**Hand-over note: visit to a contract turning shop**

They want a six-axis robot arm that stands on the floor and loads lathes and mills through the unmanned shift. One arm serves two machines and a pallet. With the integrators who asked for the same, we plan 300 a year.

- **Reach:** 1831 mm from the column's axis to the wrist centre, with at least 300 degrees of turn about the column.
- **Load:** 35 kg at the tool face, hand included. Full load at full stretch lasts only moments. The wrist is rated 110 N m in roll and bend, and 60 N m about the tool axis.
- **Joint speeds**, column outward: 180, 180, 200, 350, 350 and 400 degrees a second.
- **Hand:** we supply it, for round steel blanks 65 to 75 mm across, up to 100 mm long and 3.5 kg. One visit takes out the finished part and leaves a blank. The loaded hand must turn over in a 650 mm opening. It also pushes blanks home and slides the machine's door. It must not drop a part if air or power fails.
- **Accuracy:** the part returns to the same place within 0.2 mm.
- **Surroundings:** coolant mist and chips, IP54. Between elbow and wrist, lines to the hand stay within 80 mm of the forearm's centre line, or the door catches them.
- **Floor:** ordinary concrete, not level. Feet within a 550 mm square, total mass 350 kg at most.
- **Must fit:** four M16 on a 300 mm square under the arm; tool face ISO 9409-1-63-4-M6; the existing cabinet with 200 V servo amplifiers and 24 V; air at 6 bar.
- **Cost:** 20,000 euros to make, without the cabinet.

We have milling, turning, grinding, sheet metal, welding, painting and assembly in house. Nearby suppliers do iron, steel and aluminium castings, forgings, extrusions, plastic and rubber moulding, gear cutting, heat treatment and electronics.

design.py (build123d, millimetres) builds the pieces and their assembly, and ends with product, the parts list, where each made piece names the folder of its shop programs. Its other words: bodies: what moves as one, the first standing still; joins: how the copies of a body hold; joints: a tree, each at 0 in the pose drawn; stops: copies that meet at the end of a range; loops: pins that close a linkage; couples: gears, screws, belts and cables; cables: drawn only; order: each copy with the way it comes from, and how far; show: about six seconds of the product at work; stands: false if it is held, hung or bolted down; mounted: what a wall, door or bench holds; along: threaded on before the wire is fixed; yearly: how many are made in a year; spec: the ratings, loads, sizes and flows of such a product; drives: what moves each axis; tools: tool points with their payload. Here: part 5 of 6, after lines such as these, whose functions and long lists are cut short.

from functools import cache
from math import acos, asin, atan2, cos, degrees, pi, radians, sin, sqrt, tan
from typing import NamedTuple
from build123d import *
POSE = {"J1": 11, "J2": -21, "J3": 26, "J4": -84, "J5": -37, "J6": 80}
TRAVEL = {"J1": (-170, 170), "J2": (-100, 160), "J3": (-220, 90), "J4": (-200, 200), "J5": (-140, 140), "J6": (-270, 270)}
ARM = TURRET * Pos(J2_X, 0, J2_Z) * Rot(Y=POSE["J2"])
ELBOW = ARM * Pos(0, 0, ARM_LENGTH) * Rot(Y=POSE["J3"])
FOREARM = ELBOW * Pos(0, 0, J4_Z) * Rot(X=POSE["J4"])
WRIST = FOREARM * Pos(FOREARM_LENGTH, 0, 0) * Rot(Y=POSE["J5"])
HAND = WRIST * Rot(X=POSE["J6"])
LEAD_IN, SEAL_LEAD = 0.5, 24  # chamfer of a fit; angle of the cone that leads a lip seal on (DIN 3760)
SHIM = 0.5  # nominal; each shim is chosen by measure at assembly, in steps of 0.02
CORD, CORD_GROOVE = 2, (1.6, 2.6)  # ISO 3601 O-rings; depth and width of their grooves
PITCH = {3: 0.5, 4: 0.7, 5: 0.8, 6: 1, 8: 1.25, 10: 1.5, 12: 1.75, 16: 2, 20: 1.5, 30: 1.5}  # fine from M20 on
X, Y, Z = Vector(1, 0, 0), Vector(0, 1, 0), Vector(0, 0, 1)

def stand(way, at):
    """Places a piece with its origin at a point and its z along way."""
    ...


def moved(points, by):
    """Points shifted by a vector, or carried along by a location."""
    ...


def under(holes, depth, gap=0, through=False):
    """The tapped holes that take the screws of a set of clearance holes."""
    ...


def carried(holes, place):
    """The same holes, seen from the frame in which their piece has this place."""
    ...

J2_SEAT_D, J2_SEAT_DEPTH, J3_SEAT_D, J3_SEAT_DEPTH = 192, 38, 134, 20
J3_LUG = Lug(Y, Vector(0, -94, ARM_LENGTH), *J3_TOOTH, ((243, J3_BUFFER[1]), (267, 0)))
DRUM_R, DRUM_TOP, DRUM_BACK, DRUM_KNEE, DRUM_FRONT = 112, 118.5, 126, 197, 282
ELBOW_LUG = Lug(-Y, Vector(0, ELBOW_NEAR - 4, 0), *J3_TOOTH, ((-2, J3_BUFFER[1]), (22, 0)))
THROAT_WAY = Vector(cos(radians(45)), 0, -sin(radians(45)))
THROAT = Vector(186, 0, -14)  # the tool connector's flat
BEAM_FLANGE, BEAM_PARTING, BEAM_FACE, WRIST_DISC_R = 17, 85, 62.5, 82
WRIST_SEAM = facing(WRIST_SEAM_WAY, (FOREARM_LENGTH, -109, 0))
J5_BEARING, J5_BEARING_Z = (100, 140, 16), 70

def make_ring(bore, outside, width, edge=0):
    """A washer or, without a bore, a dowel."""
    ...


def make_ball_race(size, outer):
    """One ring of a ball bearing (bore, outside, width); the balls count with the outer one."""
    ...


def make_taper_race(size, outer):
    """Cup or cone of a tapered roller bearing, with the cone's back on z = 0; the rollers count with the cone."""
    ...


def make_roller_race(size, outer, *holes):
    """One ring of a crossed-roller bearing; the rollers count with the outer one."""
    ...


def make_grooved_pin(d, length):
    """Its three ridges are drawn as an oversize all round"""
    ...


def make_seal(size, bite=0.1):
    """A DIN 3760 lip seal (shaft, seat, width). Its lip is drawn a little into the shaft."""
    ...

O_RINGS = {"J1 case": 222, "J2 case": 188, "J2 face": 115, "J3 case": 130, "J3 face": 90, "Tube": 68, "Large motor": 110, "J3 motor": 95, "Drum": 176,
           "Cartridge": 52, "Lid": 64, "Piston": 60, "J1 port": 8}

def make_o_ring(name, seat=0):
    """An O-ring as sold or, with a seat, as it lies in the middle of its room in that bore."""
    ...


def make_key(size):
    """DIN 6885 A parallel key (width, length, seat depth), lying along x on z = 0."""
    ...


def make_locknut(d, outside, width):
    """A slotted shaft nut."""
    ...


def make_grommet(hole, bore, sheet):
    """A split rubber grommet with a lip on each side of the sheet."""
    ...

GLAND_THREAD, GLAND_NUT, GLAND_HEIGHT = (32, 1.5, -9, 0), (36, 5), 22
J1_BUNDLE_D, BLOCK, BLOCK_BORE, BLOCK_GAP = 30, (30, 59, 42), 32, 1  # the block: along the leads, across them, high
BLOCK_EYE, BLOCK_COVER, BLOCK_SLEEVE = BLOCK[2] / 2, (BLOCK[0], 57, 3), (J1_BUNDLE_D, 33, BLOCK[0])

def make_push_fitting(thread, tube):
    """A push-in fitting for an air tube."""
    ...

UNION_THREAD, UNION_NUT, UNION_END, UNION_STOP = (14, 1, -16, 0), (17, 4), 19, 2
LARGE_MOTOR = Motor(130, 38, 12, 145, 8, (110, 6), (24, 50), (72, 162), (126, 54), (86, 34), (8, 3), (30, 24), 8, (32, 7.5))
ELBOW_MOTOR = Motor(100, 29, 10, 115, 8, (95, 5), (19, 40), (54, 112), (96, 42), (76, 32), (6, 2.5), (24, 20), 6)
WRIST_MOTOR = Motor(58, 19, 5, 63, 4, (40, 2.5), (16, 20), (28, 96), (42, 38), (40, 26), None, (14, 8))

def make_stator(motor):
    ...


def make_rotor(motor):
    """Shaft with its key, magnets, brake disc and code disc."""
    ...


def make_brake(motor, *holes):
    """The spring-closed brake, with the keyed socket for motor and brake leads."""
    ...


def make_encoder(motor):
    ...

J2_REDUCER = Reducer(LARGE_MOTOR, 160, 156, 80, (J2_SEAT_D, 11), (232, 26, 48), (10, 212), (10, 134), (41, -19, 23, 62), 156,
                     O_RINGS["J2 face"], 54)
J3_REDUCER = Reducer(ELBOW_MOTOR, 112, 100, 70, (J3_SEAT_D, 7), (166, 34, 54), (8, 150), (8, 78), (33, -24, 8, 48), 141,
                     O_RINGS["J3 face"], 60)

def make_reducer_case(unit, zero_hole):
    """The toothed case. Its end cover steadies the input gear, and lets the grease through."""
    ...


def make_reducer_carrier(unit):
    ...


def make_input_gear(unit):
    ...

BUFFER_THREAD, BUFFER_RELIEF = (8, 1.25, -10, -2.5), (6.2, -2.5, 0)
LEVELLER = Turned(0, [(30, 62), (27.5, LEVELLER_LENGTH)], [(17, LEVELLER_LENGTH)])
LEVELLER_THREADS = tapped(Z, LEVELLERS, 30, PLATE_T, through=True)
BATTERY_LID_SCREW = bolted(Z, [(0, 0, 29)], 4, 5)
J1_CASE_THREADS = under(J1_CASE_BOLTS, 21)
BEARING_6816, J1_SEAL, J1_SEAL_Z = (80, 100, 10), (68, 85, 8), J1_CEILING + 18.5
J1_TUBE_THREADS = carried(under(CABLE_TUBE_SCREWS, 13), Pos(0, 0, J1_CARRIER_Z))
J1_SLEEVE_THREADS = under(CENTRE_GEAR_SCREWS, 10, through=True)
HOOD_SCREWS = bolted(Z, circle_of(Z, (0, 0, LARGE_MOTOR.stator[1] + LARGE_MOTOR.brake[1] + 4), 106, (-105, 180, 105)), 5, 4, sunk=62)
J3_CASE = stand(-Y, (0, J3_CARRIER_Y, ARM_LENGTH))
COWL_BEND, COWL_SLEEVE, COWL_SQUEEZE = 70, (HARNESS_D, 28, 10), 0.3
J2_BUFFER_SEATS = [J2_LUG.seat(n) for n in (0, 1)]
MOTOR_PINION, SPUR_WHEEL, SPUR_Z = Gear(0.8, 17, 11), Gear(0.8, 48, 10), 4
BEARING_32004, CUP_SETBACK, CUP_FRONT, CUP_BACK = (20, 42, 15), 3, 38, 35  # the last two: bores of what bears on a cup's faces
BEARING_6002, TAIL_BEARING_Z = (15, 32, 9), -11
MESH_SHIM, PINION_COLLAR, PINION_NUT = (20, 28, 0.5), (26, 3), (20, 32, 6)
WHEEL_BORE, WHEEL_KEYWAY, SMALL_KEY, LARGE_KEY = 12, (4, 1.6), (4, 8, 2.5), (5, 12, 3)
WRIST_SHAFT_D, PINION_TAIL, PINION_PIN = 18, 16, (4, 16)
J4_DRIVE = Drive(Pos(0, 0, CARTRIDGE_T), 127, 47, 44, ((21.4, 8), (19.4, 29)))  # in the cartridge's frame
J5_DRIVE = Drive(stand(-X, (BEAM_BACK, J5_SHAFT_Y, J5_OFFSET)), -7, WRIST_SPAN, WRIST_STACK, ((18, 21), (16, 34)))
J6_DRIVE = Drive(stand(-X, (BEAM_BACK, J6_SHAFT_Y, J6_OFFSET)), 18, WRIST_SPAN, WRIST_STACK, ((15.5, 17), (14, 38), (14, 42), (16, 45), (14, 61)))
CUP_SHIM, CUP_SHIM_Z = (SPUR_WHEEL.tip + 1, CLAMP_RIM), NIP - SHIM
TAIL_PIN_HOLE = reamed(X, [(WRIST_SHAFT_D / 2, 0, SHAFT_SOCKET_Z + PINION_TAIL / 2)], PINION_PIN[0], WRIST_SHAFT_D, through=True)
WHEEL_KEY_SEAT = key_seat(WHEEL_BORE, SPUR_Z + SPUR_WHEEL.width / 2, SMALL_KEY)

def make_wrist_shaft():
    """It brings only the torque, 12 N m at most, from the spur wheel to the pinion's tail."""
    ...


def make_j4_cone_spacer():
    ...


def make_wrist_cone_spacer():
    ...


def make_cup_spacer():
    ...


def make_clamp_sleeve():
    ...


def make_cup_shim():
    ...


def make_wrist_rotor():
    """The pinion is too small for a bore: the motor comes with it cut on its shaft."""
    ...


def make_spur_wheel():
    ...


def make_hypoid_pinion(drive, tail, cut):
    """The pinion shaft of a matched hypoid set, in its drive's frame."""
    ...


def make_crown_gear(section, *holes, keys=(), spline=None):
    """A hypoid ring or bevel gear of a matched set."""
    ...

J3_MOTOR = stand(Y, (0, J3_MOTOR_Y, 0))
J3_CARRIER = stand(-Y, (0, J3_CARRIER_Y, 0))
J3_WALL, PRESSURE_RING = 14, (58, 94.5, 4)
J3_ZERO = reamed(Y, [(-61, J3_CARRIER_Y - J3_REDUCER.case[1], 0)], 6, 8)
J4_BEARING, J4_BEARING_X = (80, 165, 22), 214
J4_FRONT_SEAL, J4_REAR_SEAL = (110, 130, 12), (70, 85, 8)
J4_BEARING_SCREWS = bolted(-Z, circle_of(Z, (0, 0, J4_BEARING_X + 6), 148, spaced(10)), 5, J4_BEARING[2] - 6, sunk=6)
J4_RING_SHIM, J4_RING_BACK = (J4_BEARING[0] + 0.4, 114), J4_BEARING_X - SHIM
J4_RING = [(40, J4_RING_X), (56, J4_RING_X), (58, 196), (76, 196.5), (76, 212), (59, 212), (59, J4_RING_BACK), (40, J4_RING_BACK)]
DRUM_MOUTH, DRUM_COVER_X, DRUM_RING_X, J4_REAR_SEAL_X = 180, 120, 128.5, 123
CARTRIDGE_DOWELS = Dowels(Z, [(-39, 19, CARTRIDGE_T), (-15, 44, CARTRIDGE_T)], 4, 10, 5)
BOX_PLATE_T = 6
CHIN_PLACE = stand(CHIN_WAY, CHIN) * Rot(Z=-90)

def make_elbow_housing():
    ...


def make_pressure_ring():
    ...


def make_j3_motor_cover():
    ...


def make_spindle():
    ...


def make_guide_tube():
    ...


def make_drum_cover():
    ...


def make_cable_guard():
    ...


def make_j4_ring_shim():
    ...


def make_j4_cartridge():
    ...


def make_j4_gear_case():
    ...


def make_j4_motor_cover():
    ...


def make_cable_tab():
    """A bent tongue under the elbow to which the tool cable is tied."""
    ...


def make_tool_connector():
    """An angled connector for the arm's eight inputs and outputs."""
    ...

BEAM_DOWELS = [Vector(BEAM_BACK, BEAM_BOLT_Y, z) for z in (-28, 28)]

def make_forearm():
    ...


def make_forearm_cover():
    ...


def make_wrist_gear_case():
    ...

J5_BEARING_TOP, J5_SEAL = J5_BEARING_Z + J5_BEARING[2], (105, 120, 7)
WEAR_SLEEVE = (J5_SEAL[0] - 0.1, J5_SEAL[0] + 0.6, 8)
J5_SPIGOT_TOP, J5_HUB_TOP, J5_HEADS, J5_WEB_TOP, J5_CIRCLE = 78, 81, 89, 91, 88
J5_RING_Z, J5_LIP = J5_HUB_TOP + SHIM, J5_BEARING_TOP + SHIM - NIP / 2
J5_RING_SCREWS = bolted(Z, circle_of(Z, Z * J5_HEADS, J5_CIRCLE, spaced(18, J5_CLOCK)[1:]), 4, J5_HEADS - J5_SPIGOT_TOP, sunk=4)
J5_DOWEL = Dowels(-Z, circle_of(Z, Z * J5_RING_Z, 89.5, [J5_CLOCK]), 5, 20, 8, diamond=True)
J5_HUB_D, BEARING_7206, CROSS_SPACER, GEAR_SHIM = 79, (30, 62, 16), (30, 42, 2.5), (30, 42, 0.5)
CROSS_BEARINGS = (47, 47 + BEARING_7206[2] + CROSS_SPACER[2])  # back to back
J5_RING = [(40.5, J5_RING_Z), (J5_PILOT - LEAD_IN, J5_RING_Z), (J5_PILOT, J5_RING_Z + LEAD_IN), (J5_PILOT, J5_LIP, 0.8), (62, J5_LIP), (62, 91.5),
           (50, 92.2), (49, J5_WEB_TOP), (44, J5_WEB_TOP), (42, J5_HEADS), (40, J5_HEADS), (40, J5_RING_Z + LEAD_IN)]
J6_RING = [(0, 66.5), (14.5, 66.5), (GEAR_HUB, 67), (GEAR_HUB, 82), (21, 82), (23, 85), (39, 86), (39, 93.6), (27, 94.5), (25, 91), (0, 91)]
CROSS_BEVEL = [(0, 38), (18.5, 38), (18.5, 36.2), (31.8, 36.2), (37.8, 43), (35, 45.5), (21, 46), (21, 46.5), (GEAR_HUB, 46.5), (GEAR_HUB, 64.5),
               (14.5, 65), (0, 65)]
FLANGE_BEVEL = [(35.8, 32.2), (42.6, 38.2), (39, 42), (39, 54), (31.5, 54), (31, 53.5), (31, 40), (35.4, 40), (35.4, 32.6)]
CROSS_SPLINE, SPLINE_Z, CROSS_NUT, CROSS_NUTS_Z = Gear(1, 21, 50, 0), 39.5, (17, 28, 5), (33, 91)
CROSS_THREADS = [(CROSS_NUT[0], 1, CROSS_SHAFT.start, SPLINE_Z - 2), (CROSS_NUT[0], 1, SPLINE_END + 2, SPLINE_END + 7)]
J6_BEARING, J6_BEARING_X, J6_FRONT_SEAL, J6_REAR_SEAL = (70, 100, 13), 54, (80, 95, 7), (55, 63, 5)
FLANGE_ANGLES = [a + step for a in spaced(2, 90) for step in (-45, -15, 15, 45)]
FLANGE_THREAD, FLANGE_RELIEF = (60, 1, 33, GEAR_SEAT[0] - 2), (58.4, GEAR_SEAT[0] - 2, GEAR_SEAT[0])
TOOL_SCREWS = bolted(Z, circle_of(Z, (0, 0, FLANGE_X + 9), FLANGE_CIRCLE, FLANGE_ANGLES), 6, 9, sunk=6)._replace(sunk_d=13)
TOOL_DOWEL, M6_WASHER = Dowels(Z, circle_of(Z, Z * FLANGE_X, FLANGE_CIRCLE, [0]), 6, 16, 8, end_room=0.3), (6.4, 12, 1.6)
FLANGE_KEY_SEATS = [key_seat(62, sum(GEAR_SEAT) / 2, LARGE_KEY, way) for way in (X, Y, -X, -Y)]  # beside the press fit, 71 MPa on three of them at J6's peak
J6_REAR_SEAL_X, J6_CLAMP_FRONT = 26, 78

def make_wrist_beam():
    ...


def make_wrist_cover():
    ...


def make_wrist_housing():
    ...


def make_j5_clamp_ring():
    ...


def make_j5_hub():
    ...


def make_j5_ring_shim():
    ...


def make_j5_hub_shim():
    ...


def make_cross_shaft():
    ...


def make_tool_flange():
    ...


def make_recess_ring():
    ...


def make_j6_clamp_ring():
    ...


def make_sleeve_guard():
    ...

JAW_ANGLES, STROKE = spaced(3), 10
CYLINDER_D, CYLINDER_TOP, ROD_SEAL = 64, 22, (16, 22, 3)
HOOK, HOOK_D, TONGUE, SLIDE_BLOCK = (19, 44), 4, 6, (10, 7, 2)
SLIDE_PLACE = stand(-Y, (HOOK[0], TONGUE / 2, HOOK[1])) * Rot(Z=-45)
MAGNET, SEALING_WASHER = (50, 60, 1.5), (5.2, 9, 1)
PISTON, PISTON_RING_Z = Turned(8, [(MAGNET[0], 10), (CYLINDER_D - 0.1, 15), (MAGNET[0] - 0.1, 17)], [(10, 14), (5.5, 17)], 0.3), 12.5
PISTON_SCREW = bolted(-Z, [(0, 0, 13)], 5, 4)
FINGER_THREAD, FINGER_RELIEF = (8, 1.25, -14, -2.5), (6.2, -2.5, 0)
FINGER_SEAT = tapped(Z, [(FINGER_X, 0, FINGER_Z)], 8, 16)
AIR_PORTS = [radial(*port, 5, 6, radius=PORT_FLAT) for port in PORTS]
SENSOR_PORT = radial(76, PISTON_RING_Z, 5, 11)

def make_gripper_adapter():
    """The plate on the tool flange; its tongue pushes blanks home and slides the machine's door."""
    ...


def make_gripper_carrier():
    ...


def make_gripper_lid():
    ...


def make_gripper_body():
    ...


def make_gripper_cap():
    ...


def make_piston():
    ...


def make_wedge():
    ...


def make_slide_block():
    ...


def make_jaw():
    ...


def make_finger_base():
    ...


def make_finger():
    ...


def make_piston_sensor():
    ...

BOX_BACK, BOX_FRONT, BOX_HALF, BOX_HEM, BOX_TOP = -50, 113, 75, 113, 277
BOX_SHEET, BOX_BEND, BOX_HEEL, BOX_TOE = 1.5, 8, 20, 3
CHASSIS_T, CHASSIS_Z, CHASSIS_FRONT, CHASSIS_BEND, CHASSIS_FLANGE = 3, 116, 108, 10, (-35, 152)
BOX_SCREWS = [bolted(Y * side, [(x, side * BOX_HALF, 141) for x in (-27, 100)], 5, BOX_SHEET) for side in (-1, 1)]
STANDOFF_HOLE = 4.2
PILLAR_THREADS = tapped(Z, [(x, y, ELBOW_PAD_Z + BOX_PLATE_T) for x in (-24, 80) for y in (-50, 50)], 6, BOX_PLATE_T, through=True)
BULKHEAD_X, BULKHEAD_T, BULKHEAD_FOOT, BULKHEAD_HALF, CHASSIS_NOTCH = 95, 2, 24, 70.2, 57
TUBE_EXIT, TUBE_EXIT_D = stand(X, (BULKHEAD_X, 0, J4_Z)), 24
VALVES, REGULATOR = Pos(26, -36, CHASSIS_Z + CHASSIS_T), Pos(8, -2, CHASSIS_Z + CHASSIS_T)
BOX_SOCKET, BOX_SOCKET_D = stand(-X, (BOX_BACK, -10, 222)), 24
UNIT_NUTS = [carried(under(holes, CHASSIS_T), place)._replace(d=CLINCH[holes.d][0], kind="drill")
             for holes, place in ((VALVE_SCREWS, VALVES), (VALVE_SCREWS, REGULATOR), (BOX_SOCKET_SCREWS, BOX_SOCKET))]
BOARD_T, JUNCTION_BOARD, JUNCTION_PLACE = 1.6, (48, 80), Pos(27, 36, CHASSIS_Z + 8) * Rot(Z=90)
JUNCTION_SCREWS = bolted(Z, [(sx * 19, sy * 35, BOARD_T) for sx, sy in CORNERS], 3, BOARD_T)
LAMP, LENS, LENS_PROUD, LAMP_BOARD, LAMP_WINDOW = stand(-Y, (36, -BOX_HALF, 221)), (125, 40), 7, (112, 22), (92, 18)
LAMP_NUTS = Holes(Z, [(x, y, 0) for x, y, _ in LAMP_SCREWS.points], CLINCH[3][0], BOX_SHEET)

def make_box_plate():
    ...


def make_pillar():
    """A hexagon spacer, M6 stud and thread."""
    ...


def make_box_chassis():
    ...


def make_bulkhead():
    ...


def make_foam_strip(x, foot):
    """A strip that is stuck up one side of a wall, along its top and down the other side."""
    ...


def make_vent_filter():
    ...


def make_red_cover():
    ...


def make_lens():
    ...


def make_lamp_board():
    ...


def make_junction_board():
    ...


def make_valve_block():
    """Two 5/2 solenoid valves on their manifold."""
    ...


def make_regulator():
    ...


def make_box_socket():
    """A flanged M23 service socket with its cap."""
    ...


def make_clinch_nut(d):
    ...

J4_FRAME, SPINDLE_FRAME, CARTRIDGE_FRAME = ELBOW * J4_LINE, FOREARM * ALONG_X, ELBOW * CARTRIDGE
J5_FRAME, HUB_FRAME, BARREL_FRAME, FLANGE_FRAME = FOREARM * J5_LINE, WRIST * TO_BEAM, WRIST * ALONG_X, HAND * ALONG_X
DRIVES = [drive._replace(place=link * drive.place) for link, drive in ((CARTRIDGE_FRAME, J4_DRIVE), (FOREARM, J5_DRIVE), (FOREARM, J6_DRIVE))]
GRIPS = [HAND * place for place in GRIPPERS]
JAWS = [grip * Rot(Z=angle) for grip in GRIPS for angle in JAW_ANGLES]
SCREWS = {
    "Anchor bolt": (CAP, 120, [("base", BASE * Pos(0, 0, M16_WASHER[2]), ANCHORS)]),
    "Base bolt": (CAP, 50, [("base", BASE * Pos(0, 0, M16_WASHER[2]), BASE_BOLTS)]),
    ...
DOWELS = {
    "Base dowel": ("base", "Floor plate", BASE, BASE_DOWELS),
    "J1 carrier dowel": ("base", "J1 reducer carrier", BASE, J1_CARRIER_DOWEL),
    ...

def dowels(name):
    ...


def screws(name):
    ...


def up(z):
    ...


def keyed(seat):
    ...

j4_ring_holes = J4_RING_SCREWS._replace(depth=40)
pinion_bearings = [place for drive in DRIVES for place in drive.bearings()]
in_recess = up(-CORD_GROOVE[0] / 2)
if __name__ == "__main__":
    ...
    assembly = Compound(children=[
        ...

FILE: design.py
        ELBOW * TUBE_EXIT * make_grommet(TUBE_EXIT_D, 16, BULKHEAD_T),  # Bulkhead grommet-1
        ARM * J3_CASE * make_reducer_case(J3_REDUCER, carried(J3_ZERO, J3_CARRIER.inverse())),  # J3 reducer case-1
        ELBOW * J3_CARRIER * make_reducer_carrier(J3_REDUCER),  # J3 reducer carrier-1
        ELBOW * J3_CARRIER * up(CORD_GROOVE[0] / 2) * make_o_ring("J3 face"),  # J3 face O ring-1
        ARM * J3_CASE * up(J3_REDUCER.ring_z) * make_o_ring("J3 case", J3_SEAT_D),  # J3 case O ring-1
        ELBOW * J3_CARRIER * make_input_gear(J3_REDUCER),  # J3 input gear-1
        ELBOW * make_elbow_housing(),  # Elbow housing-1
        ELBOW * J3_CARRIER * up(-J3_WALL) * make_pressure_ring(),  # Pressure ring-1
        ELBOW * J3_MOTOR * make_stator(ELBOW_MOTOR),  # J3 stator-1
        ELBOW * J3_MOTOR * make_rotor(ELBOW_MOTOR),  # J3 rotor-1
        ELBOW * J3_MOTOR * make_brake(ELBOW_MOTOR),  # J3 brake-1
        ELBOW * J3_MOTOR * make_encoder(ELBOW_MOTOR),  # J3 encoder-1
        ELBOW * J3_MOTOR * in_recess * make_o_ring("J3 motor"),  # J3 motor O ring-1
        ELBOW * make_j3_motor_cover(),  # J3 motor cover-1
        J4_FRAME * up(J4_BEARING_X) * make_roller_race(J4_BEARING, True, carried(J4_BEARING_SCREWS, up(-J4_BEARING_X))),  # J4 bearing outer-1
        SPINDLE_FRAME * up(J4_BEARING_X) * make_roller_race(J4_BEARING, False, carried(j4_ring_holes, up(-J4_BEARING_X))),  # J4 bearing inner-1
        J4_FRAME * stand(-Z, (0, 0, DRUM_FRONT)) * make_seal(J4_FRONT_SEAL),  # J4 front seal-1
        J4_FRAME * up(J4_REAR_SEAL_X) * make_seal(J4_REAR_SEAL),  # J4 rear seal-1
        J4_FRAME * make_drum_cover(),  # Drum cover-1
        J4_FRAME * up(DRUM_COVER_X) * make_cable_guard(),  # Cable guard-1
        J4_FRAME * up(DRUM_RING_X) * make_o_ring("Drum", DRUM_MOUTH),  # Drum O ring-1
        SPINDLE_FRAME * make_spindle(),  # Spindle-1
        SPINDLE_FRAME * make_guide_tube(),  # Guide tube-1
        SPINDLE_FRAME * make_crown_gear(J4_RING, j4_ring_holes),  # J4 hypoid ring-1
        SPINDLE_FRAME * up(J4_RING_BACK) * make_j4_ring_shim(),  # J4 ring shim-1
        DRIVES[0].shaft() * make_hypoid_pinion(J4_DRIVE, SPUR_WHEEL.width, WHEEL_KEY_SEAT),  # J4 hypoid pinion-1
        CARTRIDGE_FRAME * make_j4_cartridge(),  # J4 cartridge-1
        CARTRIDGE_FRAME * in_recess * make_o_ring("Cartridge"),  # Cartridge O ring-1
        CARTRIDGE_FRAME * make_j4_gear_case(),  # J4 gear case-1
        CARTRIDGE_FRAME * make_j4_motor_cover(),  # J4 motor cover-1
        *[drive.place * up(-drive.span - MESH_SHIM[2]) * make_ring(*MESH_SHIM) for drive in DRIVES],  # Mesh shim
        *[place * make_taper_race(BEARING_32004, True) for place in pinion_bearings],  # Pinion bearing outer
        *[place * make_taper_race(BEARING_32004, False) for place in pinion_bearings],  # Pinion bearing inner
        DRIVES[0].between() * make_j4_cone_spacer(),  # J4 cone spacer-1
        *[drive.between() * make_wrist_cone_spacer() for drive in DRIVES[1:]],  # Wrist cone spacer
        *[drive.between() * make_cup_spacer() for drive in DRIVES[1:]],  # Cup spacer
        *[drive.shaft() * up(drive.stack - drive.span) * make_locknut(*PINION_NUT) for drive in DRIVES],  # Pinion nut
        *[drive.shaft() * make_wrist_shaft() for drive in DRIVES[1:]],  # Wrist shaft
        *[drive.shaft() * TAIL_PIN_HOLE.seats(1 - WRIST_SHAFT_D)[0] * make_grooved_pin(*PINION_PIN) for drive in DRIVES[1:]],  # Pinion pin
        *[drive.place * up(TAIL_BEARING_Z) * make_ball_race(BEARING_6002, True) for drive in DRIVES[1:]],  # Tail bearing outer
        *[drive.place * up(TAIL_BEARING_Z) * make_ball_race(BEARING_6002, False) for drive in DRIVES[1:]],  # Tail bearing inner
        *[drive.place * make_clamp_sleeve() for drive in DRIVES[1:]],  # Clamp sleeve
        *[drive.place * up(CUP_SHIM_Z) * make_cup_shim() for drive in DRIVES[1:]],  # Cup shim
        *[drive.shaft() * keyed(WHEEL_KEY_SEAT) * make_key(SMALL_KEY) for drive in DRIVES],  # Wheel key
        *[drive.shaft() * up(SPUR_Z) * make_spur_wheel() for drive in DRIVES],  # Spur wheel
        *[drive.motor() * make_stator(WRIST_MOTOR) for drive in DRIVES],  # Wrist stator
        *[drive.rotor() * make_wrist_rotor() for drive in DRIVES],  # Wrist rotor
        *[drive.motor() * make_brake(WRIST_MOTOR) for drive in DRIVES],  # Wrist brake
        *[drive.motor() * make_encoder(WRIST_MOTOR) for drive in DRIVES],  # Wrist encoder
        ELBOW * CHIN_PLACE * make_cable_tab(),  # Cable tab-1
        ELBOW * stand(THROAT_WAY, THROAT) * make_tool_connector(),  # Tool connector-1
        FOREARM * make_forearm(),  # Forearm-1
        FOREARM * make_forearm_cover(),  # Forearm cover-1
        FOREARM * make_wrist_gear_case(),  # Wrist gear case-1
        *[FOREARM * stand(-X, at + X * 8) * make_ring(0, 6, 40, LEAD_IN) for at in BEAM_DOWELS],  # Beam dowel
        FOREARM * make_wrist_beam(),  # Wrist beam-1
        FOREARM * Location(WRIST_SEAM) * make_wrist_cover(),  # Wrist cover-1
        J5_FRAME * up(BEAM_FACE) * make_seal(J5_SEAL),  # J5 seal-1
        J5_FRAME * up(J5_BEARING_Z) * make_roller_race(J5_BEARING, True),  # J5 bearing outer-1
        HUB_FRAME * up(J5_BEARING_Z) * make_roller_race(J5_BEARING, False),  # J5 bearing inner-1
        J5_FRAME * make_j5_clamp_ring(),  # J5 clamp ring-1
        WRIST * make_wrist_housing(),  # Wrist housing-1
        HUB_FRAME * up(BEAM_FACE - 1) * make_ring(*WEAR_SLEEVE),  # Wear sleeve-1
        HUB_FRAME * make_j5_hub(),  # J5 hub-1
        HUB_FRAME * make_crown_gear(J5_RING, J5_RING_SCREWS, J5_DOWEL.tight(through=J5_WEB_TOP - J5_RING_Z)),  # J5 hypoid ring-1
        HUB_FRAME * up(J5_LIP - SHIM) * make_j5_ring_shim(),  # J5 ring shim-1
        HUB_FRAME * up(J5_HUB_TOP) * make_j5_hub_shim(),  # J5 hub shim-1
        DRIVES[1].shaft() * make_hypoid_pinion(J5_DRIVE, PINION_TAIL, TAIL_PIN_HOLE),  # J5 hypoid pinion-1
        HUB_FRAME * make_cross_shaft(),  # Cross shaft-1
        *[HUB_FRAME * up(z) * make_ball_race(BEARING_7206, True) for z in CROSS_BEARINGS],  # Cross bearing outer
        *[HUB_FRAME * up(z) * make_ball_race(BEARING_7206, False) for z in CROSS_BEARINGS],  # Cross bearing inner
        HUB_FRAME * up(CROSS_BEARINGS[0] + BEARING_7206[2]) * make_ring(*CROSS_SPACER),  # Cross spacer-1
        *[HUB_FRAME * up(z) * make_ring(*GEAR_SHIM) for z in (CROSS_BEARINGS[0] - GEAR_SHIM[2], CROSS_BEARINGS[1] + BEARING_7206[2])],  # Gear shim
        *[FLANGE_FRAME * keyed(seat) * make_key(LARGE_KEY) for seat in FLANGE_KEY_SEATS],  # Gear key
        HUB_FRAME * make_crown_gear(J6_RING, spline=CROSS_SPLINE),  # J6 hypoid ring-1
        DRIVES[2].shaft() * make_hypoid_pinion(J6_DRIVE, PINION_TAIL, TAIL_PIN_HOLE),  # J6 hypoid pinion-1
        *[HUB_FRAME * up(z) * make_locknut(*CROSS_NUT) for z in CROSS_NUTS_Z],  # Cross shaft nut
        HUB_FRAME * make_crown_gear(CROSS_BEVEL, spline=CROSS_SPLINE),  # Cross bevel gear-1
        FLANGE_FRAME * make_crown_gear(FLANGE_BEVEL, keys=FLANGE_KEY_SEATS),  # Flange bevel gear-1
        FLANGE_FRAME * up(34) * make_locknut(60, 70, 6),  # Flange nut-1
        FLANGE_FRAME * make_tool_flange(),  # Tool flange-1
        FLANGE_FRAME * make_recess_ring(),  # Recess ring-1
        BARREL_FRAME * up(J6_BEARING_X) * make_roller_race(J6_BEARING, True),  # J6 bearing outer-1
        FLANGE_FRAME * up(J6_BEARING_X) * make_roller_race(J6_BEARING, False),  # J6 bearing inner-1
        BARREL_FRAME * make_j6_clamp_ring(),  # J6 clamp ring-1
        BARREL_FRAME * stand(-Z, (0, 0, J6_CLAMP_FRONT)) * make_seal(J6_FRONT_SEAL),  # J6 front seal-1
        BARREL_FRAME * up(J6_REAR_SEAL_X) * make_seal(J6_REAR_SEAL),  # J6 rear seal-1
        BARREL_FRAME * make_sleeve_guard(),  # Sleeve guard-1
        *[CARTRIDGE_FRAME * seat * make_ring(0, CARTRIDGE_DOWELS.d, CARTRIDGE_DOWELS.length, LEAD_IN) for seat in CARTRIDGE_DOWELS.seats()],  # Dowel
        HAND * make_gripper_adapter(),  # Gripper adapter-1
        *[FLANGE_FRAME * seat * make_ring(*M6_WASHER) for seat in TOOL_SCREWS.seats()],  # Tool washer
        HAND * make_gripper_carrier(),  # Gripper carrier-1
        *[grip * make_gripper_lid() for grip in GRIPS],  # Gripper lid
        *[grip * up(CORD_GROOVE[0] / 2) * make_o_ring("Lid") for grip in GRIPS],  # Lid O ring
        *[grip * make_gripper_body() for grip in GRIPS],  # Gripper body
        *[grip * make_gripper_cap() for grip in GRIPS],  # Gripper cap
        *[grip * stand(-Z, (0, 0, CYLINDER_TOP + ROD_SEAL[2])) * make_seal(ROD_SEAL, 0.4) for grip in GRIPS],  # Rod seal
        *[grip * make_piston() for grip in GRIPS],  # Piston
        *[grip * up(PISTON_RING_Z) * make_o_ring("Piston", CYLINDER_D) for grip in GRIPS],  # Piston O ring
        *[grip * up(PISTON.outside[1][1]) * make_ring(*MAGNET) for grip in GRIPS],  # Piston magnet
        *[grip * Pos(PISTON_SCREW.points[0]) * make_ring(*SEALING_WASHER) for grip in GRIPS],  # Piston washer
        *[grip * make_wedge() for grip in GRIPS],  # Wedge
        *[jaw * stand(Y, (HOOK[0], -7, HOOK[1])) * make_grooved_pin(HOOK_D, 14) for jaw in JAWS],  # Wedge pin
        *[jaw * SLIDE_PLACE * make_slide_block() for jaw in JAWS],  # Slide block
        *[jaw * make_jaw() for jaw in JAWS],  # Jaw
        *[jaw * make_finger_base() for jaw in JAWS],  # Finger base

        *[jaw * FINGER_SEAT.seats()[0] * make_finger() for jaw in JAWS],  # Finger
        *[grip * port.seats()[0] * make_push_fitting(5, 4) for grip in GRIPS for port in AIR_PORTS],  # Air fitting
        *[grip * SENSOR_PORT.seats()[0] * make_piston_sensor() for grip in GRIPS],  # Piston sensor
        ELBOW * make_box_plate(),  # Box plate-1
        *[ELBOW * seat * make_pillar() for seat in PILLAR_THREADS.seats()],  # Pillar
        ELBOW * make_box_chassis(),  # Box chassis-1
        *[ELBOW * stand(-side.way, at) * up(BOX_SHEET + CHASSIS_T) * make_clinch_nut(5) for side in BOX_SCREWS for at in side.points],  # Clinch nut
        *[ELBOW * stand(-nuts.way, at) * up(CHASSIS_T) * make_clinch_nut(4) for nuts in UNIT_NUTS for at in nuts.points],  # Small clinch nut
        *[ELBOW * JUNCTION_PLACE * seat * make_ring(3, STANDOFF_HOLE, 8) for seat in JUNCTION_SCREWS.seats(-8 - BOARD_T)],  # Standoff
        ELBOW * JUNCTION_PLACE * make_junction_board(),  # Junction board-1
        ELBOW * VALVES * make_valve_block(),  # Valve block-1
        ELBOW * REGULATOR * make_regulator(),  # Regulator-1
        ELBOW * BOX_SOCKET * make_box_socket(),  # Service socket-1
        ELBOW * make_bulkhead(),  # Bulkhead-1
        ELBOW * make_foam_strip(BOX_BACK + CHASSIS_T, CHASSIS_Z + CHASSIS_T + 1),  # Rear foam strip-1
        ELBOW * make_foam_strip(BULKHEAD_X, CHASSIS_FLANGE[1]),  # Front foam strip-1
        ELBOW * make_vent_filter(),  # Vent filter-1
        ELBOW * make_red_cover(),  # Red cover-1
        ELBOW * LAMP * make_lens(),  # Lens-1
        ELBOW * LAMP * make_lamp_board(),  # Lamp board-1
        *[ELBOW * LAMP * stand(-Z, at) * up(BOX_SHEET) * make_clinch_nut(3) for at in LAMP_NUTS.points],  # Lamp nut
        *dowels("Base dowel"),  # Base dowel
        *dowels("J1 carrier dowel"),  # J1 carrier dowel
        *dowels("J1 case dowel"),  # J1 case dowel
        *dowels("Stop block dowel"),  # Stop block dowel
        *dowels("J2 carrier dowel"),  # J2 carrier dowel
        *dowels("J2 case dowel"),  # J2 case dowel
        *dowels("J3 case dowel"),  # J3 case dowel
        *dowels("J3 carrier dowel"),  # J3 carrier dowel
        *dowels("Spindle dowel"),  # Spindle dowel
        *dowels("J5 dowel"),  # J5 dowel
        *dowels("Tool dowel"),  # Tool dowel
        *screws("Anchor bolt"),  # Anchor bolt
        *screws("Base bolt"),  # Base bolt
        *screws("Connector plate screw"),  # Connector plate screw
        *screws("Connector screw"),  # Connector screw
        *screws("Battery lid screw"),  # Battery lid screw
        *screws("Earth screw"),  # Earth screw
        *screws("Stop plate screw"),  # Stop plate screw
        *screws("Cable tube screw"),  # Cable tube screw
        *screws("Turret bracket screw"),  # Turret bracket screw
        *screws("Harness clamp screw"),  # Harness clamp screw
        *screws("J1 carrier bolt"),  # J1 carrier bolt
        *screws("Centre gear screw"),  # Centre gear screw
        *screws("J1 case bolt"),  # J1 case bolt
        *screws("J1 pinion screw"),  # J1 pinion screw
        *screws("J1 motor screw"),  # J1 motor screw
        *screws("Hood screw"),  # Hood screw
        *screws("J1 grease plug"),  # J1 grease plug
        *screws("Stop block screw"),  # Stop block screw
        *screws("Hanger screw"),  # Hanger screw
        *screws("Hanger clamp screw"),  # Hanger clamp screw
        *screws("Clamp screw"),  # Clamp screw
        *screws("Chin clamp screw"),  # Chin clamp screw
        *screws("J2 carrier bolt"),  # J2 carrier bolt
        *screws("J2 case bolt"),  # J2 case bolt
        *screws("J2 input gear bolt"),  # J2 input gear bolt
        *screws("J2 motor screw"),  # J2 motor screw
        *screws("Arm lid screw"),  # Arm lid screw
        *screws("Arm earth screw"),  # Arm earth screw
        *screws("Arm grease plug"),  # Arm grease plug
        *screws("Outlet plug"),  # Outlet plug
        *screws("J3 case bolt"),  # J3 case bolt
        *screws("J3 carrier bolt"),  # J3 carrier bolt
        *screws("J3 input gear bolt"),  # J3 input gear bolt
        *screws("J3 motor screw"),  # J3 motor screw
        *screws("J3 cover screw"),  # J3 cover screw
        *screws("J4 bearing screw"),  # J4 bearing screw
        *screws("J4 ring screw"),  # J4 ring screw
        *screws("Spindle screw"),  # Spindle screw
        *screws("Drum cover screw"),  # Drum cover screw
        *screws("J4 grease plug"),  # J4 grease plug
        *screws("Cable guard screw"),  # Cable guard screw
        *screws("Cartridge screw"),  # Cartridge screw
        *screws("Wrist motor screw"),  # Wrist motor screw
        *screws("J4 cover screw"),  # J4 cover screw
        *screws("Forearm cover screw"),  # Forearm cover screw
        *screws("Forearm plug"),  # Forearm plug
        *screws("Beam bolt"),  # Beam bolt
        *screws("Bridge screw"),  # Bridge screw
        *screws("Gear case screw"),  # Gear case screw
        *screws("Wrist grease plug"),  # Wrist grease plug
        *screws("Wrist cover screw"),  # Wrist cover screw
        *screws("J5 clamp screw"),  # J5 clamp screw
        *screws("J5 ring screw"),  # J5 ring screw
        *screws("J6 clamp screw"),  # J6 clamp screw
        *screws("Sleeve guard screw"),  # Sleeve guard screw
        *screws("Tool screw"),  # Tool screw
        *screws("Carrier screw"),  # Carrier screw
        *screws("Gripper lid screw"),  # Gripper lid screw
        *screws("Gripper screw"),  # Gripper screw
        *screws("Gripper cap screw"),  # Gripper cap screw
        *screws("Gripper grease plug"),  # Gripper grease plug
        *screws("Piston screw"),  # Piston screw
        *screws("Finger screw"),  # Finger screw
        *screws("Box plate screw"),  # Box plate screw
        *screws("Chassis screw"),  # Chassis screw
        *screws("Valve screw"),  # Valve screw
        *screws("Socket screw"),  # Socket screw
        *screws("Board screw"),  # Board screw
        *screws("Lens screw"),  # Lens screw
        *screws("Red cover screw"),  # Red cover screw
    ])


# ================================================================ product
GREY, BLACK, RED = "#d3d5d8 paint", "#17181b paint", "#b5202c paint"
IRON, CAST_ALLOY, ALLOY, GEAR_STEEL, SHAFT_STEEL = "cast iron", "aluminium A356", "aluminium 6061-T6", "case-hardening steel 16MnCr5", "alloy steel 42CrMo4"

MADE = {
    "Floor pad": ("structural steel S355", BLACK),
    "Floor plate": ("mild steel S235", BLACK),
    "Leveller": ("free-cutting steel 11SMnPb30", "zinc steel"),
    "Base": (IRON, BLACK),
    "Connector gasket": ("rubber NBR", "black rubber"),
    "Connector plate": ("mild steel S235", BLACK),
    "Cable tube": ("steel C45", "blackened steel"),
    "Centre gear": (SHAFT_STEEL, "steel"),
    "J1 pinion": (SHAFT_STEEL, "steel"),
    "Turret": ("ductile iron", GREY),
    "Stop block": ("steel C45", "blackened steel"),
    "J1 motor hood": ("PC-ABS", GREY),
    "Conduit hanger": ("mild steel S235", BLACK),
    "Lower arm": ("ductile iron", GREY),
    "Arm lid": ("steel DC01", GREY),
    "Elbow housing": (CAST_ALLOY, GREY),
    "Pressure ring": ("structural steel S355", "steel"),
    "J3 motor cover": ("PC-ABS", GREY),
    "Drum cover": (ALLOY, BLACK),
    "Spindle": ("steel C45", "blackened steel"),
    "Guide tube": ("steel C45", "blackened steel"),
    "J4 cartridge": (ALLOY, "aluminium"),
    "J4 gear case": (ALLOY, "aluminium"),
    "J4 motor cover": ("PC-ABS", GREY),
    "J4 cone spacer": ("steel C45", "steel"),
    "Wrist cone spacer": ("steel C45", "steel"),
    "Cup spacer": ("steel C45", "steel"),
    "Wrist shaft": (SHAFT_STEEL, "steel"),
    "Clamp sleeve": (ALLOY, "aluminium"),
    "Spur wheel": (GEAR_STEEL, "steel"),
    "Cable tab": ("structural steel S355", BLACK),
    "Forearm": (CAST_ALLOY, GREY),
    "Forearm cover": ("PC-ABS", GREY),
    "Wrist gear case": (ALLOY, GREY),
    "Wrist beam": (CAST_ALLOY, BLACK),
    "Wrist cover": (CAST_ALLOY, BLACK),
    "J5 clamp ring": (ALLOY, BLACK),
    "Wrist housing": (CAST_ALLOY, BLACK),
    "J5 hub": ("aluminium 7075-T6", "aluminium"),
    "Cross shaft": (SHAFT_STEEL, "steel"),
    "Tool flange": (SHAFT_STEEL, "blackened steel"),
    "Recess ring": ("steel C45", "blackened steel"),
    "J6 clamp ring": (ALLOY, BLACK),
    "Sleeve guard": ("steel DC01", BLACK),
    "Gripper adapter": (ALLOY, "#1b1c1f anodised aluminium"),
    "Gripper carrier": (ALLOY, "#1b1c1f anodised aluminium"),
    "Gripper lid": (ALLOY, "#1b1c1f anodised aluminium"),
    "Gripper body": ("aluminium 7075-T6", "#7d786c anodised aluminium"),
    "Gripper cap": ("stainless steel 304", "stainless steel"),
    "Piston": (ALLOY, "aluminium"),
    "Wedge": (SHAFT_STEEL, "blackened steel"),
    "Slide block": ("phosphor bronze", "bronze"),
    "Jaw": (SHAFT_STEEL, "blackened steel"),
    "Finger base": ("aluminium 7075-T6", "aluminium"),
    "Finger": (SHAFT_STEEL, "nickel steel"),
    "Box plate": ("mild steel S235", BLACK),
    "Box chassis": ("galvanised steel DX51D", "zinc steel"),
    "Bulkhead": ("stainless steel 304", "stainless steel"),
    "Junction board": ("FR4", "green plastic"),
    "Red cover": ("steel DC01", RED),
    "Lens": ("acrylic", "#ffffff plastic"),
    "Lamp board": ("FR4", "white plastic"),
    "Stop plate": ("structural steel S355", "blackened steel"),
    **{f"{axis} buffer": ("aluminium 1050-H14", "#1b1c1f anodised aluminium") for axis in ("J2", "J3")},
    "Harness cowl": ("PC-ABS", GREY),
    **{name: ("acetal (POM)", "black plastic") for name in ("Tube bush", "Cable guard")},
    **{f"{seat} shim": ("stainless spring steel 301", "stainless steel") for seat in ("Cup", "J4 ring", "J5 ring", "J5 hub")},
    "Pinion washer": (SHAFT_STEEL, "steel"),
    **{f"{link} bracket": ("mild steel S235", "zinc steel") for link in ("Base", "Turret")},
}


def threads(*sets):
    return [{"male": False, "d": h.d, "pitch": PITCH[h.d], "from": Vector(p), "to": Vector(p) - h.way * h.depth} for h in sets for p in h.points]


def thread(d, pitch, z0, z1, male=True):
    return [{"male": male, "d": d, "pitch": pitch, "from": [0, 0, z1], "to": [0, 0, z0]}]


def stud(d, length):
    return thread(d, PITCH[d], -length, 0)


def bought(name, grams, finish="steel", material="steel", **more):
    return {"bought": name, "grams": grams, "finish": finish, "material": material, **more}


def servomotor(prefix, name, motor, grams, **brake):
    end = {"threads": threads(motor.shaft_hole())} if motor.end_thread else {}
    return {f"{prefix} stator": bought(name, grams[0], BLACK), f"{prefix} rotor": bought(name, grams[1], **end),
            f"{prefix} brake": bought(name, grams[2], BLACK, **brake), f"{prefix} encoder": bought(name, grams[3], "black plastic", "PBT-GF30")}


def reducer(prefix, name, unit, grams):
    return {f"{prefix} reducer case": bought(name, grams[0], "blackened steel"), f"{prefix} input gear": bought(name, grams[2]),
            f"{prefix} reducer carrier": bought(name, grams[1], threads=threads(unit.carrier_threads()))}


def bearing(prefix, name, grams, outer=0.6):
    return {f"{prefix} bearing outer": bought(name, outer * grams), f"{prefix} bearing inner": bought(name, (1 - outer) * grams)}


def hypoid_set(axis, drive):
    teeth, ring, pinion = HYPOIDS[axis]
    name = f"{axis} hypoid reducer set {HYPOID_STARTS}:{teeth}, matched and lapped"
    return {f"{axis} hypoid ring": bought(name, ring), f"{axis} hypoid pinion": bought(name, pinion, threads=thread(*drive.thread()))}


def locating_pin(pins):
    size = f"{pins.d}x{pins.length}"
    return {"bought": f"hardened diamond locating pin {size}", "finish": "steel", "material": "steel"} if pins.diamond else {"bought": f"ISO2338 {size}"}


def lip_seal(size):
    return {"bought": "shaft seal DIN 3760 {}x{}x{} NBR".format(*size), "finish": "black rubber", "material": "rubber NBR"}


# Motors, reducers and gear sets are their makers' specials for this arm, and have no catalogue number
J1_UNIT = "hollow cycloidal reducer 1:36.75 with main bearings and input sleeve, 980 N m"
MAIN_CONNECTOR = "heavy connector size 16B with hood and four modules: 6 contacts 40 A and 25 contacts 10 A at 400 V, 36 signal contacts"
BATTERIES = "panel battery box for four R14 cells, 6 V, with contacts and resettable fuse"
HYPOID_STARTS, HYPOIDS = 2, {"J4": (71, 1100, 220), "J5": (71, 350, 285), "J6": (31, 320, 305)}  # teeth of the ring, grams of ring and pinion
BEVEL_RATIO, BEVELS = 36 / 32, "spiral bevel reducer set 32:36, matched and lapped"
BRIGHT_SCREWS = ("Base bolt", "Red cover screw", "Sleeve guard screw", "Socket screw", "Gripper screw", "Earth screw", "Arm earth screw",
                 "Lens screw")

BOUGHT = {
    "Leveller nut": bought("thin nut DIN 439 M30x1.5", 120, "zinc steel", threads=thread(30, PITCH[30], 0, 15, male=False)),
    "Base washer": {"bought": "ISO7089 M16"},
    "Main connector": bought(MAIN_CONNECTOR, 480, BLACK, "aluminium"),
    "Connector gland": bought(MAIN_CONNECTOR, 90, "chrome", "brass"),
    "Connector latch": bought(MAIN_CONNECTOR, 20, "stainless steel"),
    "Battery box": bought(BATTERIES, 70, "black plastic", "ABS", threads=threads(under(BATTERY_LID_SCREW, 9))),
    "Backup cell": bought("alkaline cell LR14, 1.5 V", 66),
    "Battery lid": bought("lid of the battery box, with its contact bridges", 15, "black plastic", "ABS"),
    "User connector": bought("round connector M23, 19 poles, 24 V 8 A, with plug", 130, "nickel", "brass", threads=stud(20, 8)),
    "Air inlet": bought("push-in bulkhead union M14x1 for 8 mm tube at both ends", 24, "nickel", "brass", threads=thread(*UNION_THREAD)),
    "Air inlet nut": bought("panel nut M14x1", 3, "nickel", "brass", threads=thread(*UNION_THREAD[:2], -UNION_NUT[1], 0, male=False)),
    "Earth lug": bought("earth ring terminal M6, 6 mm2", 2, "tin", "copper"),
    "Earth nut": {"bought": "ISO7040 M6"},
    "Grease nipple": bought("grease nipple DIN 71412 A M6", 3, "zinc steel", threads=stud(6, 5.5)),
    "J1 reducer carrier": bought(J1_UNIT, 9500, threads=threads(J1_TUBE_THREADS)),
    "J1 reducer case": bought(J1_UNIT, 13500, BLACK, threads=threads(J1_CASE_THREADS)),
    "J1 input sleeve": bought(J1_UNIT, 1050, threads=threads(J1_SLEEVE_THREADS)),
    **bearing("J1 input", J1_UNIT, 150),
    **bearing("Centre", "ball bearing 6816, 80x100x10", 150),
    "J1 seal": lip_seal(J1_SEAL),
    "Eyebolt": bought("eyebolt DIN 580 M10", 110, "zinc steel", threads=stud(10, 17)),
    **servomotor("Large", "AC servomotor 200 V 2700 W, 12 N m, 5000 rpm, with brake, thermal protector and absolute encoder",
                 LARGE_MOTOR, (7600, 3400, 2200, 300),
                 threads=threads(under(HOOD_SCREWS, 10))),
    "Conduit clamp": bought("conduit holder for NW17 corrugated conduit", 30, "black plastic", "PA6"),
    **reducer("J2", "cycloidal reducer 1:156 with main bearings, 1600 N m", J2_REDUCER, (9000, 11500, 600)),
    "Arm plug": bought("ribbed plug for a 48 hole, NBR", 15, "#54585a plastic", "rubber NBR"),
    "Grommet": bought("split grommet 36x22 NBR", 6, "black rubber", "rubber NBR"),
    "Bulkhead grommet": bought("split grommet 24x16 NBR, with an insert for six leads", 4, "black rubber", "rubber NBR"),
    **{f"{end} foam strip": bought("self-adhesive closed-cell EPDM foam strip 12x16", 10, "black rubber", "EPDM foam") for end in ("Rear", "Front")},
    "Vent filter": bought("self-adhesive vent filter 22x26, IP54", 2, "black plastic", "PA6"),
    "Harness gland": bought("split cable gland M32x1.5 for 24", 25, "black plastic", "PA6", threads=thread(*GLAND_THREAD)),
    "Cowl sleeve": bought("split cable sleeve {}x{}x{} NBR".format(*COWL_SLEEVE), 2, "black rubber", "rubber NBR"),
    "Gland nut": bought("split gland locknut M32x1.5", 4, "black plastic", "PA6", threads=thread(*GLAND_THREAD[:2], -GLAND_NUT[1], 0, male=False)),
    "Harness bush": bought("split strain relief grommet 36x24 NBR", 12, "black rubber", "rubber NBR"),
    "Harness clip": bought("rubber-lined cable clamp 24 with M6 stud", 30, "zinc steel", threads=stud(6, 9)),
    "Harness clamp": bought(f"clamp half DIN 3015-1 size 4 for {BLOCK_BORE}, smooth bore", 16, "black plastic", "PA6"),
    "Harness clamp plate": bought("cover plate DIN 3015-1 size 4", 38, "zinc steel"),
    "Harness sleeve": bought("split cable sleeve {}x{}x{} NBR".format(*BLOCK_SLEEVE), 5, "black rubber", "rubber NBR"),
    "Conduit boot": bought("end boot for NW17 corrugated conduit, NBR, with an insert for two leads", 4, "black rubber", "rubber NBR"),
    "Lead clip": bought("rubber-lined cable clamp 15 with M6 stud", 10, "zinc steel", threads=stud(6, 9)),
    **reducer("J3", "cycloidal reducer 1:141 with main bearings, 600 N m", J3_REDUCER, (3700, 4500, 330)),
    **servomotor("J3", "AC servomotor 200 V 1400 W, 5 N m, 5000 rpm, with brake, thermal protector and absolute encoder", ELBOW_MOTOR,
                 (3600, 1400, 1100, 250)),
    **bearing("J4", "crossed roller bearing RU124, 80x165x22", 2600),
    "J4 front seal": lip_seal(J4_FRONT_SEAL),
    "J4 rear seal": lip_seal(J4_REAR_SEAL),
    **hypoid_set("J4", J4_DRIVE),
    **hypoid_set("J5", J5_DRIVE),
    **hypoid_set("J6", J6_DRIVE),
    "Pinion pin": bought("hardened grooved pin ISO 8740 {}x{}".format(*PINION_PIN), 2),
    **bearing("Pinion", "tapered roller bearing 32004 X, 20x42x15", 98, outer=0.35),
    **bearing("Tail", "ball bearing 6002, 15x32x9", 30),
    "Pinion nut": bought("locknut KM4 M20x1", 19, threads=thread(PINION_NUT[0], 1, 0, PINION_NUT[2], male=False)),
    "Mesh shim": bought("shim ring DIN 988 20x28, 0.5 thick or as the mesh asks", 1),
    "Wheel key": bought("parallel key DIN 6885 A 4x4x8", 1),
    **servomotor("Wrist", "AC servomotor 200 V 700 W, 1.8 N m, 6000 rpm, with pinion shaft, brake, thermal protector and absolute encoder",
                 WRIST_MOTOR, (1050, 400, 280, 70)),
    "Tool connector": bought("angled round connector, 24 poles, 24 V 3 A, with plug", 110, "black plastic", "aluminium", threads=stud(20, 10)),
    "Beam dowel": {"bought": "ISO2338 6x40"},
    "J5 seal": lip_seal(J5_SEAL),
    **bearing("J5", "crossed roller bearing RB10016, 100x140x16", 830),
    "Wear sleeve": bought("stainless wear sleeve for a 105 shaft", 8, "stainless steel"),
    **bearing("Cross", "angular-contact ball bearing 7206 B, 30x62x16", 195),
    "Cross spacer": bought("support ring DIN 988 S 30x42x2.5, chosen for the preload", 13),
    "Gear shim": bought("shim ring DIN 988 30x42, 0.5 thick or as the mesh asks", 3),
    "Gear key": bought("parallel key DIN 6885 A 5x5x12", 2),
    "Cross shaft nut": bought("locknut KM3 M17x1", 12, threads=thread(17, 1, 0, 5, male=False)),
    "Cross bevel gear": bought(BEVELS, 260),
    "Flange bevel gear": bought(BEVELS, 290),
    "Flange nut": bought("slim locknut M60x1", 45, threads=thread(60, 1, 0, 6, male=False)),
    **bearing("J6", "crossed roller bearing RB7013, 70x100x13", 350),
    "J6 front seal": lip_seal(J6_FRONT_SEAL),
    "J6 rear seal": lip_seal(J6_REAR_SEAL),
    "Dowel": {"bought": "ISO2338 4x10"},
    "Tool washer": {"bought": "ISO7089 M6"},
    **{f"{name} O ring": {"bought": f"ORING {bore}x{CORD}"} for name, bore in O_RINGS.items()},
    "Rod seal": lip_seal(ROD_SEAL) | {"bought": "pneumatic rod seal {}x{}x{} NBR".format(*ROD_SEAL)},
    "Wedge pin": bought("hardened grooved pin ISO 8740 4x14", 1.4),
    "Piston magnet": bought("ring magnet NdFeB 60x50x1.5", 10, "nickel"),
    "Piston washer": bought("copper washer DIN 7603 A 5x9x1", 0.4, "copper", "copper"),
    "Air fitting": bought("push-in fitting M5 for 4 mm tube", 3, "nickel", "brass", threads=stud(5, 4)),
    "Piston sensor": bought("magnetic piston position sensor M5, 24 V PNP", 4, "stainless steel", threads=stud(5, 10)),
    "Pillar": bought("hexagon spacer M6x15, stud and thread", 15, "zinc steel", threads=stud(6, BOX_PLATE_T) + thread(6, 1, 5, 15, male=False)),
    "Clinch nut": {"bought": "CLINCH M5"},
    "Small clinch nut": {"bought": "CLINCH M4"},
    "Lamp nut": {"bought": "CLINCH M3"},
    "Standoff": {"bought": "STANDOFF M3x8"},
    "Valve block": bought("manifold with a check valve, silencers and two 5/2 solenoid valves 24 V 1 W", 210, "aluminium", "aluminium"),
    "Regulator": bought("proportional pressure regulator 0 to 6 bar, 24 V 3 W", 110, "aluminium", "aluminium"),
    "Service socket": bought("flanged socket M23, 24 V 8 A, with cap", 160, "nickel", "brass"),
    **{name: locating_pin(pins) for name, (*_, pins) in DOWELS.items()},
    **{name: {"bought": f"{standard} M{sets[0][2].d}x{length}", "finish": "zinc steel" if name in BRIGHT_SCREWS else "blackened steel"}
       for name, (standard, length, sets) in SCREWS.items()},
}

PIECES = {name: {"folder": name.lower().replace(" ", "_"), "material": material, "finish": finish}
          for name, (material, finish) in MADE.items()} | BOUGHT
LEVELLER_THREAD = (30, PITCH[30], 0, LEVELLER.outside[0][1])
for piece, planned in (("Floor plate", threads(LEVELLER_THREADS)), ("Leveller", thread(*LEVELLER_THREAD)),
                       ("Finger base", threads(FINGER_SEAT)), ("Finger", thread(*FINGER_THREAD)),
                       ("J2 buffer", thread(*BUFFER_THREAD)), ("J3 buffer", thread(*BUFFER_THREAD)),
                       ("Lower arm", threads(*J2_BUFFER_SEATS, J3_LUG.seat(0))), ("Elbow housing", threads(ELBOW_LUG.seat(0))),
                       ("Tool flange", thread(*FLANGE_THREAD)), ("Cross shaft", [*thread(*CROSS_THREADS[0]), *thread(*CROSS_THREADS[1])])):
    PIECES[piece]["threads"] = planned


def one(*names, n=1):
    """Copy n of each piece."""
    return [f"{name}-{n}" for name in names]


def some(name, *numbers):
    return [f"{name}-{n}" for n in numbers]


def every(name, count):
    return some(name, *range(1, count + 1))


def way_in(frame, way=Z):
    return moved([way], frame)[0] - frame.position


def screw_sets(name):
    """Body, direction and copies of each set of a screw."""
    done = 0
    for body, frame, holes in SCREWS[name][2]:
        yield body, way_in(frame, holes.way), some(name, *range(done + 1, done + len(holes.points) + 1))
        done += len(holes.points)


SHAFTS = {"J4": ["J4 cone spacer-1"],
          **{axis: one("Wrist cone spacer", "Wrist shaft", "Pinion pin", "Tail bearing inner", n=n) for n, axis in enumerate(("J5", "J6"), 1)}}
BODIES = {
    "base": [*every("Floor pad", 4), "Floor plate-1", "Base-1"],
    "turret": [*one("Turret", "J1 reducer case", "Centre bearing outer", "J1 seal", "Stop block", "J1 motor hood", "Conduit hanger",
                    "Conduit clamp", "J2 reducer carrier"),
               *one("J1 case O ring", "J2 face O ring", "Harness clip"), *every("Eyebolt", 2), *every("Large motor O ring", 2),
               *one("Turret bracket", "Conduit boot"), *some("Harness clamp", 3, 4), *one("Harness clamp plate", "Harness sleeve", n=2),
               *every("Large stator", 2), *every("Large brake", 2), *every("Large encoder", 2)],
    "centre gear": one("Centre gear", "J1 input sleeve", "J1 input bearing inner", "Centre bearing inner"),
    "J1 rotor": one("Large rotor", "J1 pinion", "Pinion washer"),
    "J2 rotor": ["Large rotor-2", "J2 input gear-1"],
    "lower arm": [*one("Lower arm", "J2 reducer case", "J3 reducer case", "J2 case O ring", "J3 case O ring", "Arm plug"),
                  *one("Arm lid", "Harness gland", "Gland nut", "Harness cowl", "Cowl sleeve", "J3 buffer"), *every("J2 buffer", 2),
                  *some("Conduit clamp", 2, 3), "Earth lug-3"],
    "elbow": [*one("Elbow housing", "Pressure ring", "J3 reducer carrier", "J3 stator", "J3 brake", "J3 encoder", "J3 motor cover", "J4 bearing outer",
                   "J4 front seal", "J4 rear seal",
                   "Drum cover", "J4 cartridge", "J4 gear case", "J4 motor cover", "Wrist stator", "Wrist brake",
                   "Wrist encoder", "Cable tab",
                   "Tool connector", "Box plate", "Box chassis", "Junction board", "Valve block", "Regulator", "Service socket",
                   "Red cover", "Lens", "Lamp board"),
              *one("J3 face O ring", "J3 motor O ring", "Drum O ring", "Cartridge O ring", "Harness bush", "Grommet"),
              *one("Bulkhead", "Bulkhead grommet", "Rear foam strip", "Front foam strip", "Vent filter"), *every("Lamp nut", 2),
              "J3 buffer-2", "Conduit clamp-4", *one("Cable guard", "Lead clip"), *every("Pinion bearing outer", 2), *every("Dowel", 2),
              *every("Pillar", 4), *every("Clinch nut", 4), *every("Small clinch nut", 8), *every("Standoff", 4)],
    "J3 rotor": one("J3 rotor", "J3 input gear"),
    "forearm": [*one("Forearm", "Forearm cover", "Spindle", "Guide tube", "J4 bearing inner", "J4 hypoid ring", "Wrist gear case", "Wrist beam",
                     "Wrist cover", "J5 seal",
                     "J5 bearing outer", "J5 clamp ring", "J4 ring shim"), *every("Beam dowel", 2), *every("Cup shim", 2), *some("Lead clip", 2, 3),
                *every("Cup spacer", 2), *every("Clamp sleeve", 2), *every("Tail bearing outer", 2), *some("Pinion bearing outer", 3, 4, 5, 6),
                *some("Wrist stator", 2, 3), *some("Wrist brake", 2, 3), *some("Wrist encoder", 2, 3)],
    **{f"{axis} rotor": one("Wrist rotor", n=n) for n, axis in enumerate(SHAFTS, 1)},
    **{f"{axis} pinion": [*shaft, f"{axis} hypoid pinion-1", *one("Spur wheel", "Wheel key", "Mesh shim", "Pinion nut", n=n),
                          *some("Pinion bearing inner", 2 * n - 1, 2 * n)]
       for n, (axis, shaft) in enumerate(SHAFTS.items(), 1)},
    "wrist": [*one("Wrist housing", "J5 bearing inner", "J5 hub", "J5 hypoid ring", "J6 bearing outer", "J6 clamp ring", "J6 front seal",
                   "J6 rear seal", "Sleeve guard"),
              *one("Wear sleeve", "J5 ring shim", "J5 hub shim"), *every("Cross bearing outer", 2)],
    "cross shaft": [*one("Cross shaft", "J6 hypoid ring", "Cross spacer", "Cross bevel gear"), *every("Cross bearing inner", 2),
                    *every("Cross shaft nut", 2), *every("Gear shim", 2)],
    "hand": [*one("Tool flange", "Recess ring", "J6 bearing inner", "Flange bevel gear", "Flange nut", "Gripper adapter", "Gripper carrier"),
             *every("Gear key", 4), *every("Tool washer", len(FLANGE_ANGLES)), *every("Air fitting", 4),
             *[copy for n in (1, 2) for copy in one("Gripper lid", "Lid O ring", "Gripper body", "Gripper cap", "Rod seal", "Piston sensor", n=n)]],
    **{f"piston {n}": [*one("Piston", "Piston O ring", "Piston magnet", "Piston washer", "Wedge", n=n),
                       *[copy for k in range(3) for copy in one("Wedge pin", "Slide block", n=3 * n - k)]] for n in (1, 2)},
    **{f"jaw {n}": one("Jaw", "Finger base", "Finger", n=n) for n in range(1, 7)},
}
for screw in SCREWS:
    for body, _, copies in screw_sets(screw):
        BODIES[body] += copies
for dowel, (body, _, _, pins) in DOWELS.items():
    BODIES[body] += every(dowel, len(pins.points))


def hinge(name, on, moves, frame, way=Z):
    joint = {"name": name, "type": "hinge", "on": on, "moves": moves, "at": frame.position, "axis": way_in(frame, way)}
    return joint | ({"range": [end - POSE[name] for end in TRAVEL[name]]} if name in TRAVEL else {})


def slide(name, moves, frame, way):
    return {"name": name, "type": "slide", "on": "hand", "moves": moves, "at": frame.position, "axis": way_in(frame, way),
            "range": [-STROKE / 2, STROKE / 2]}
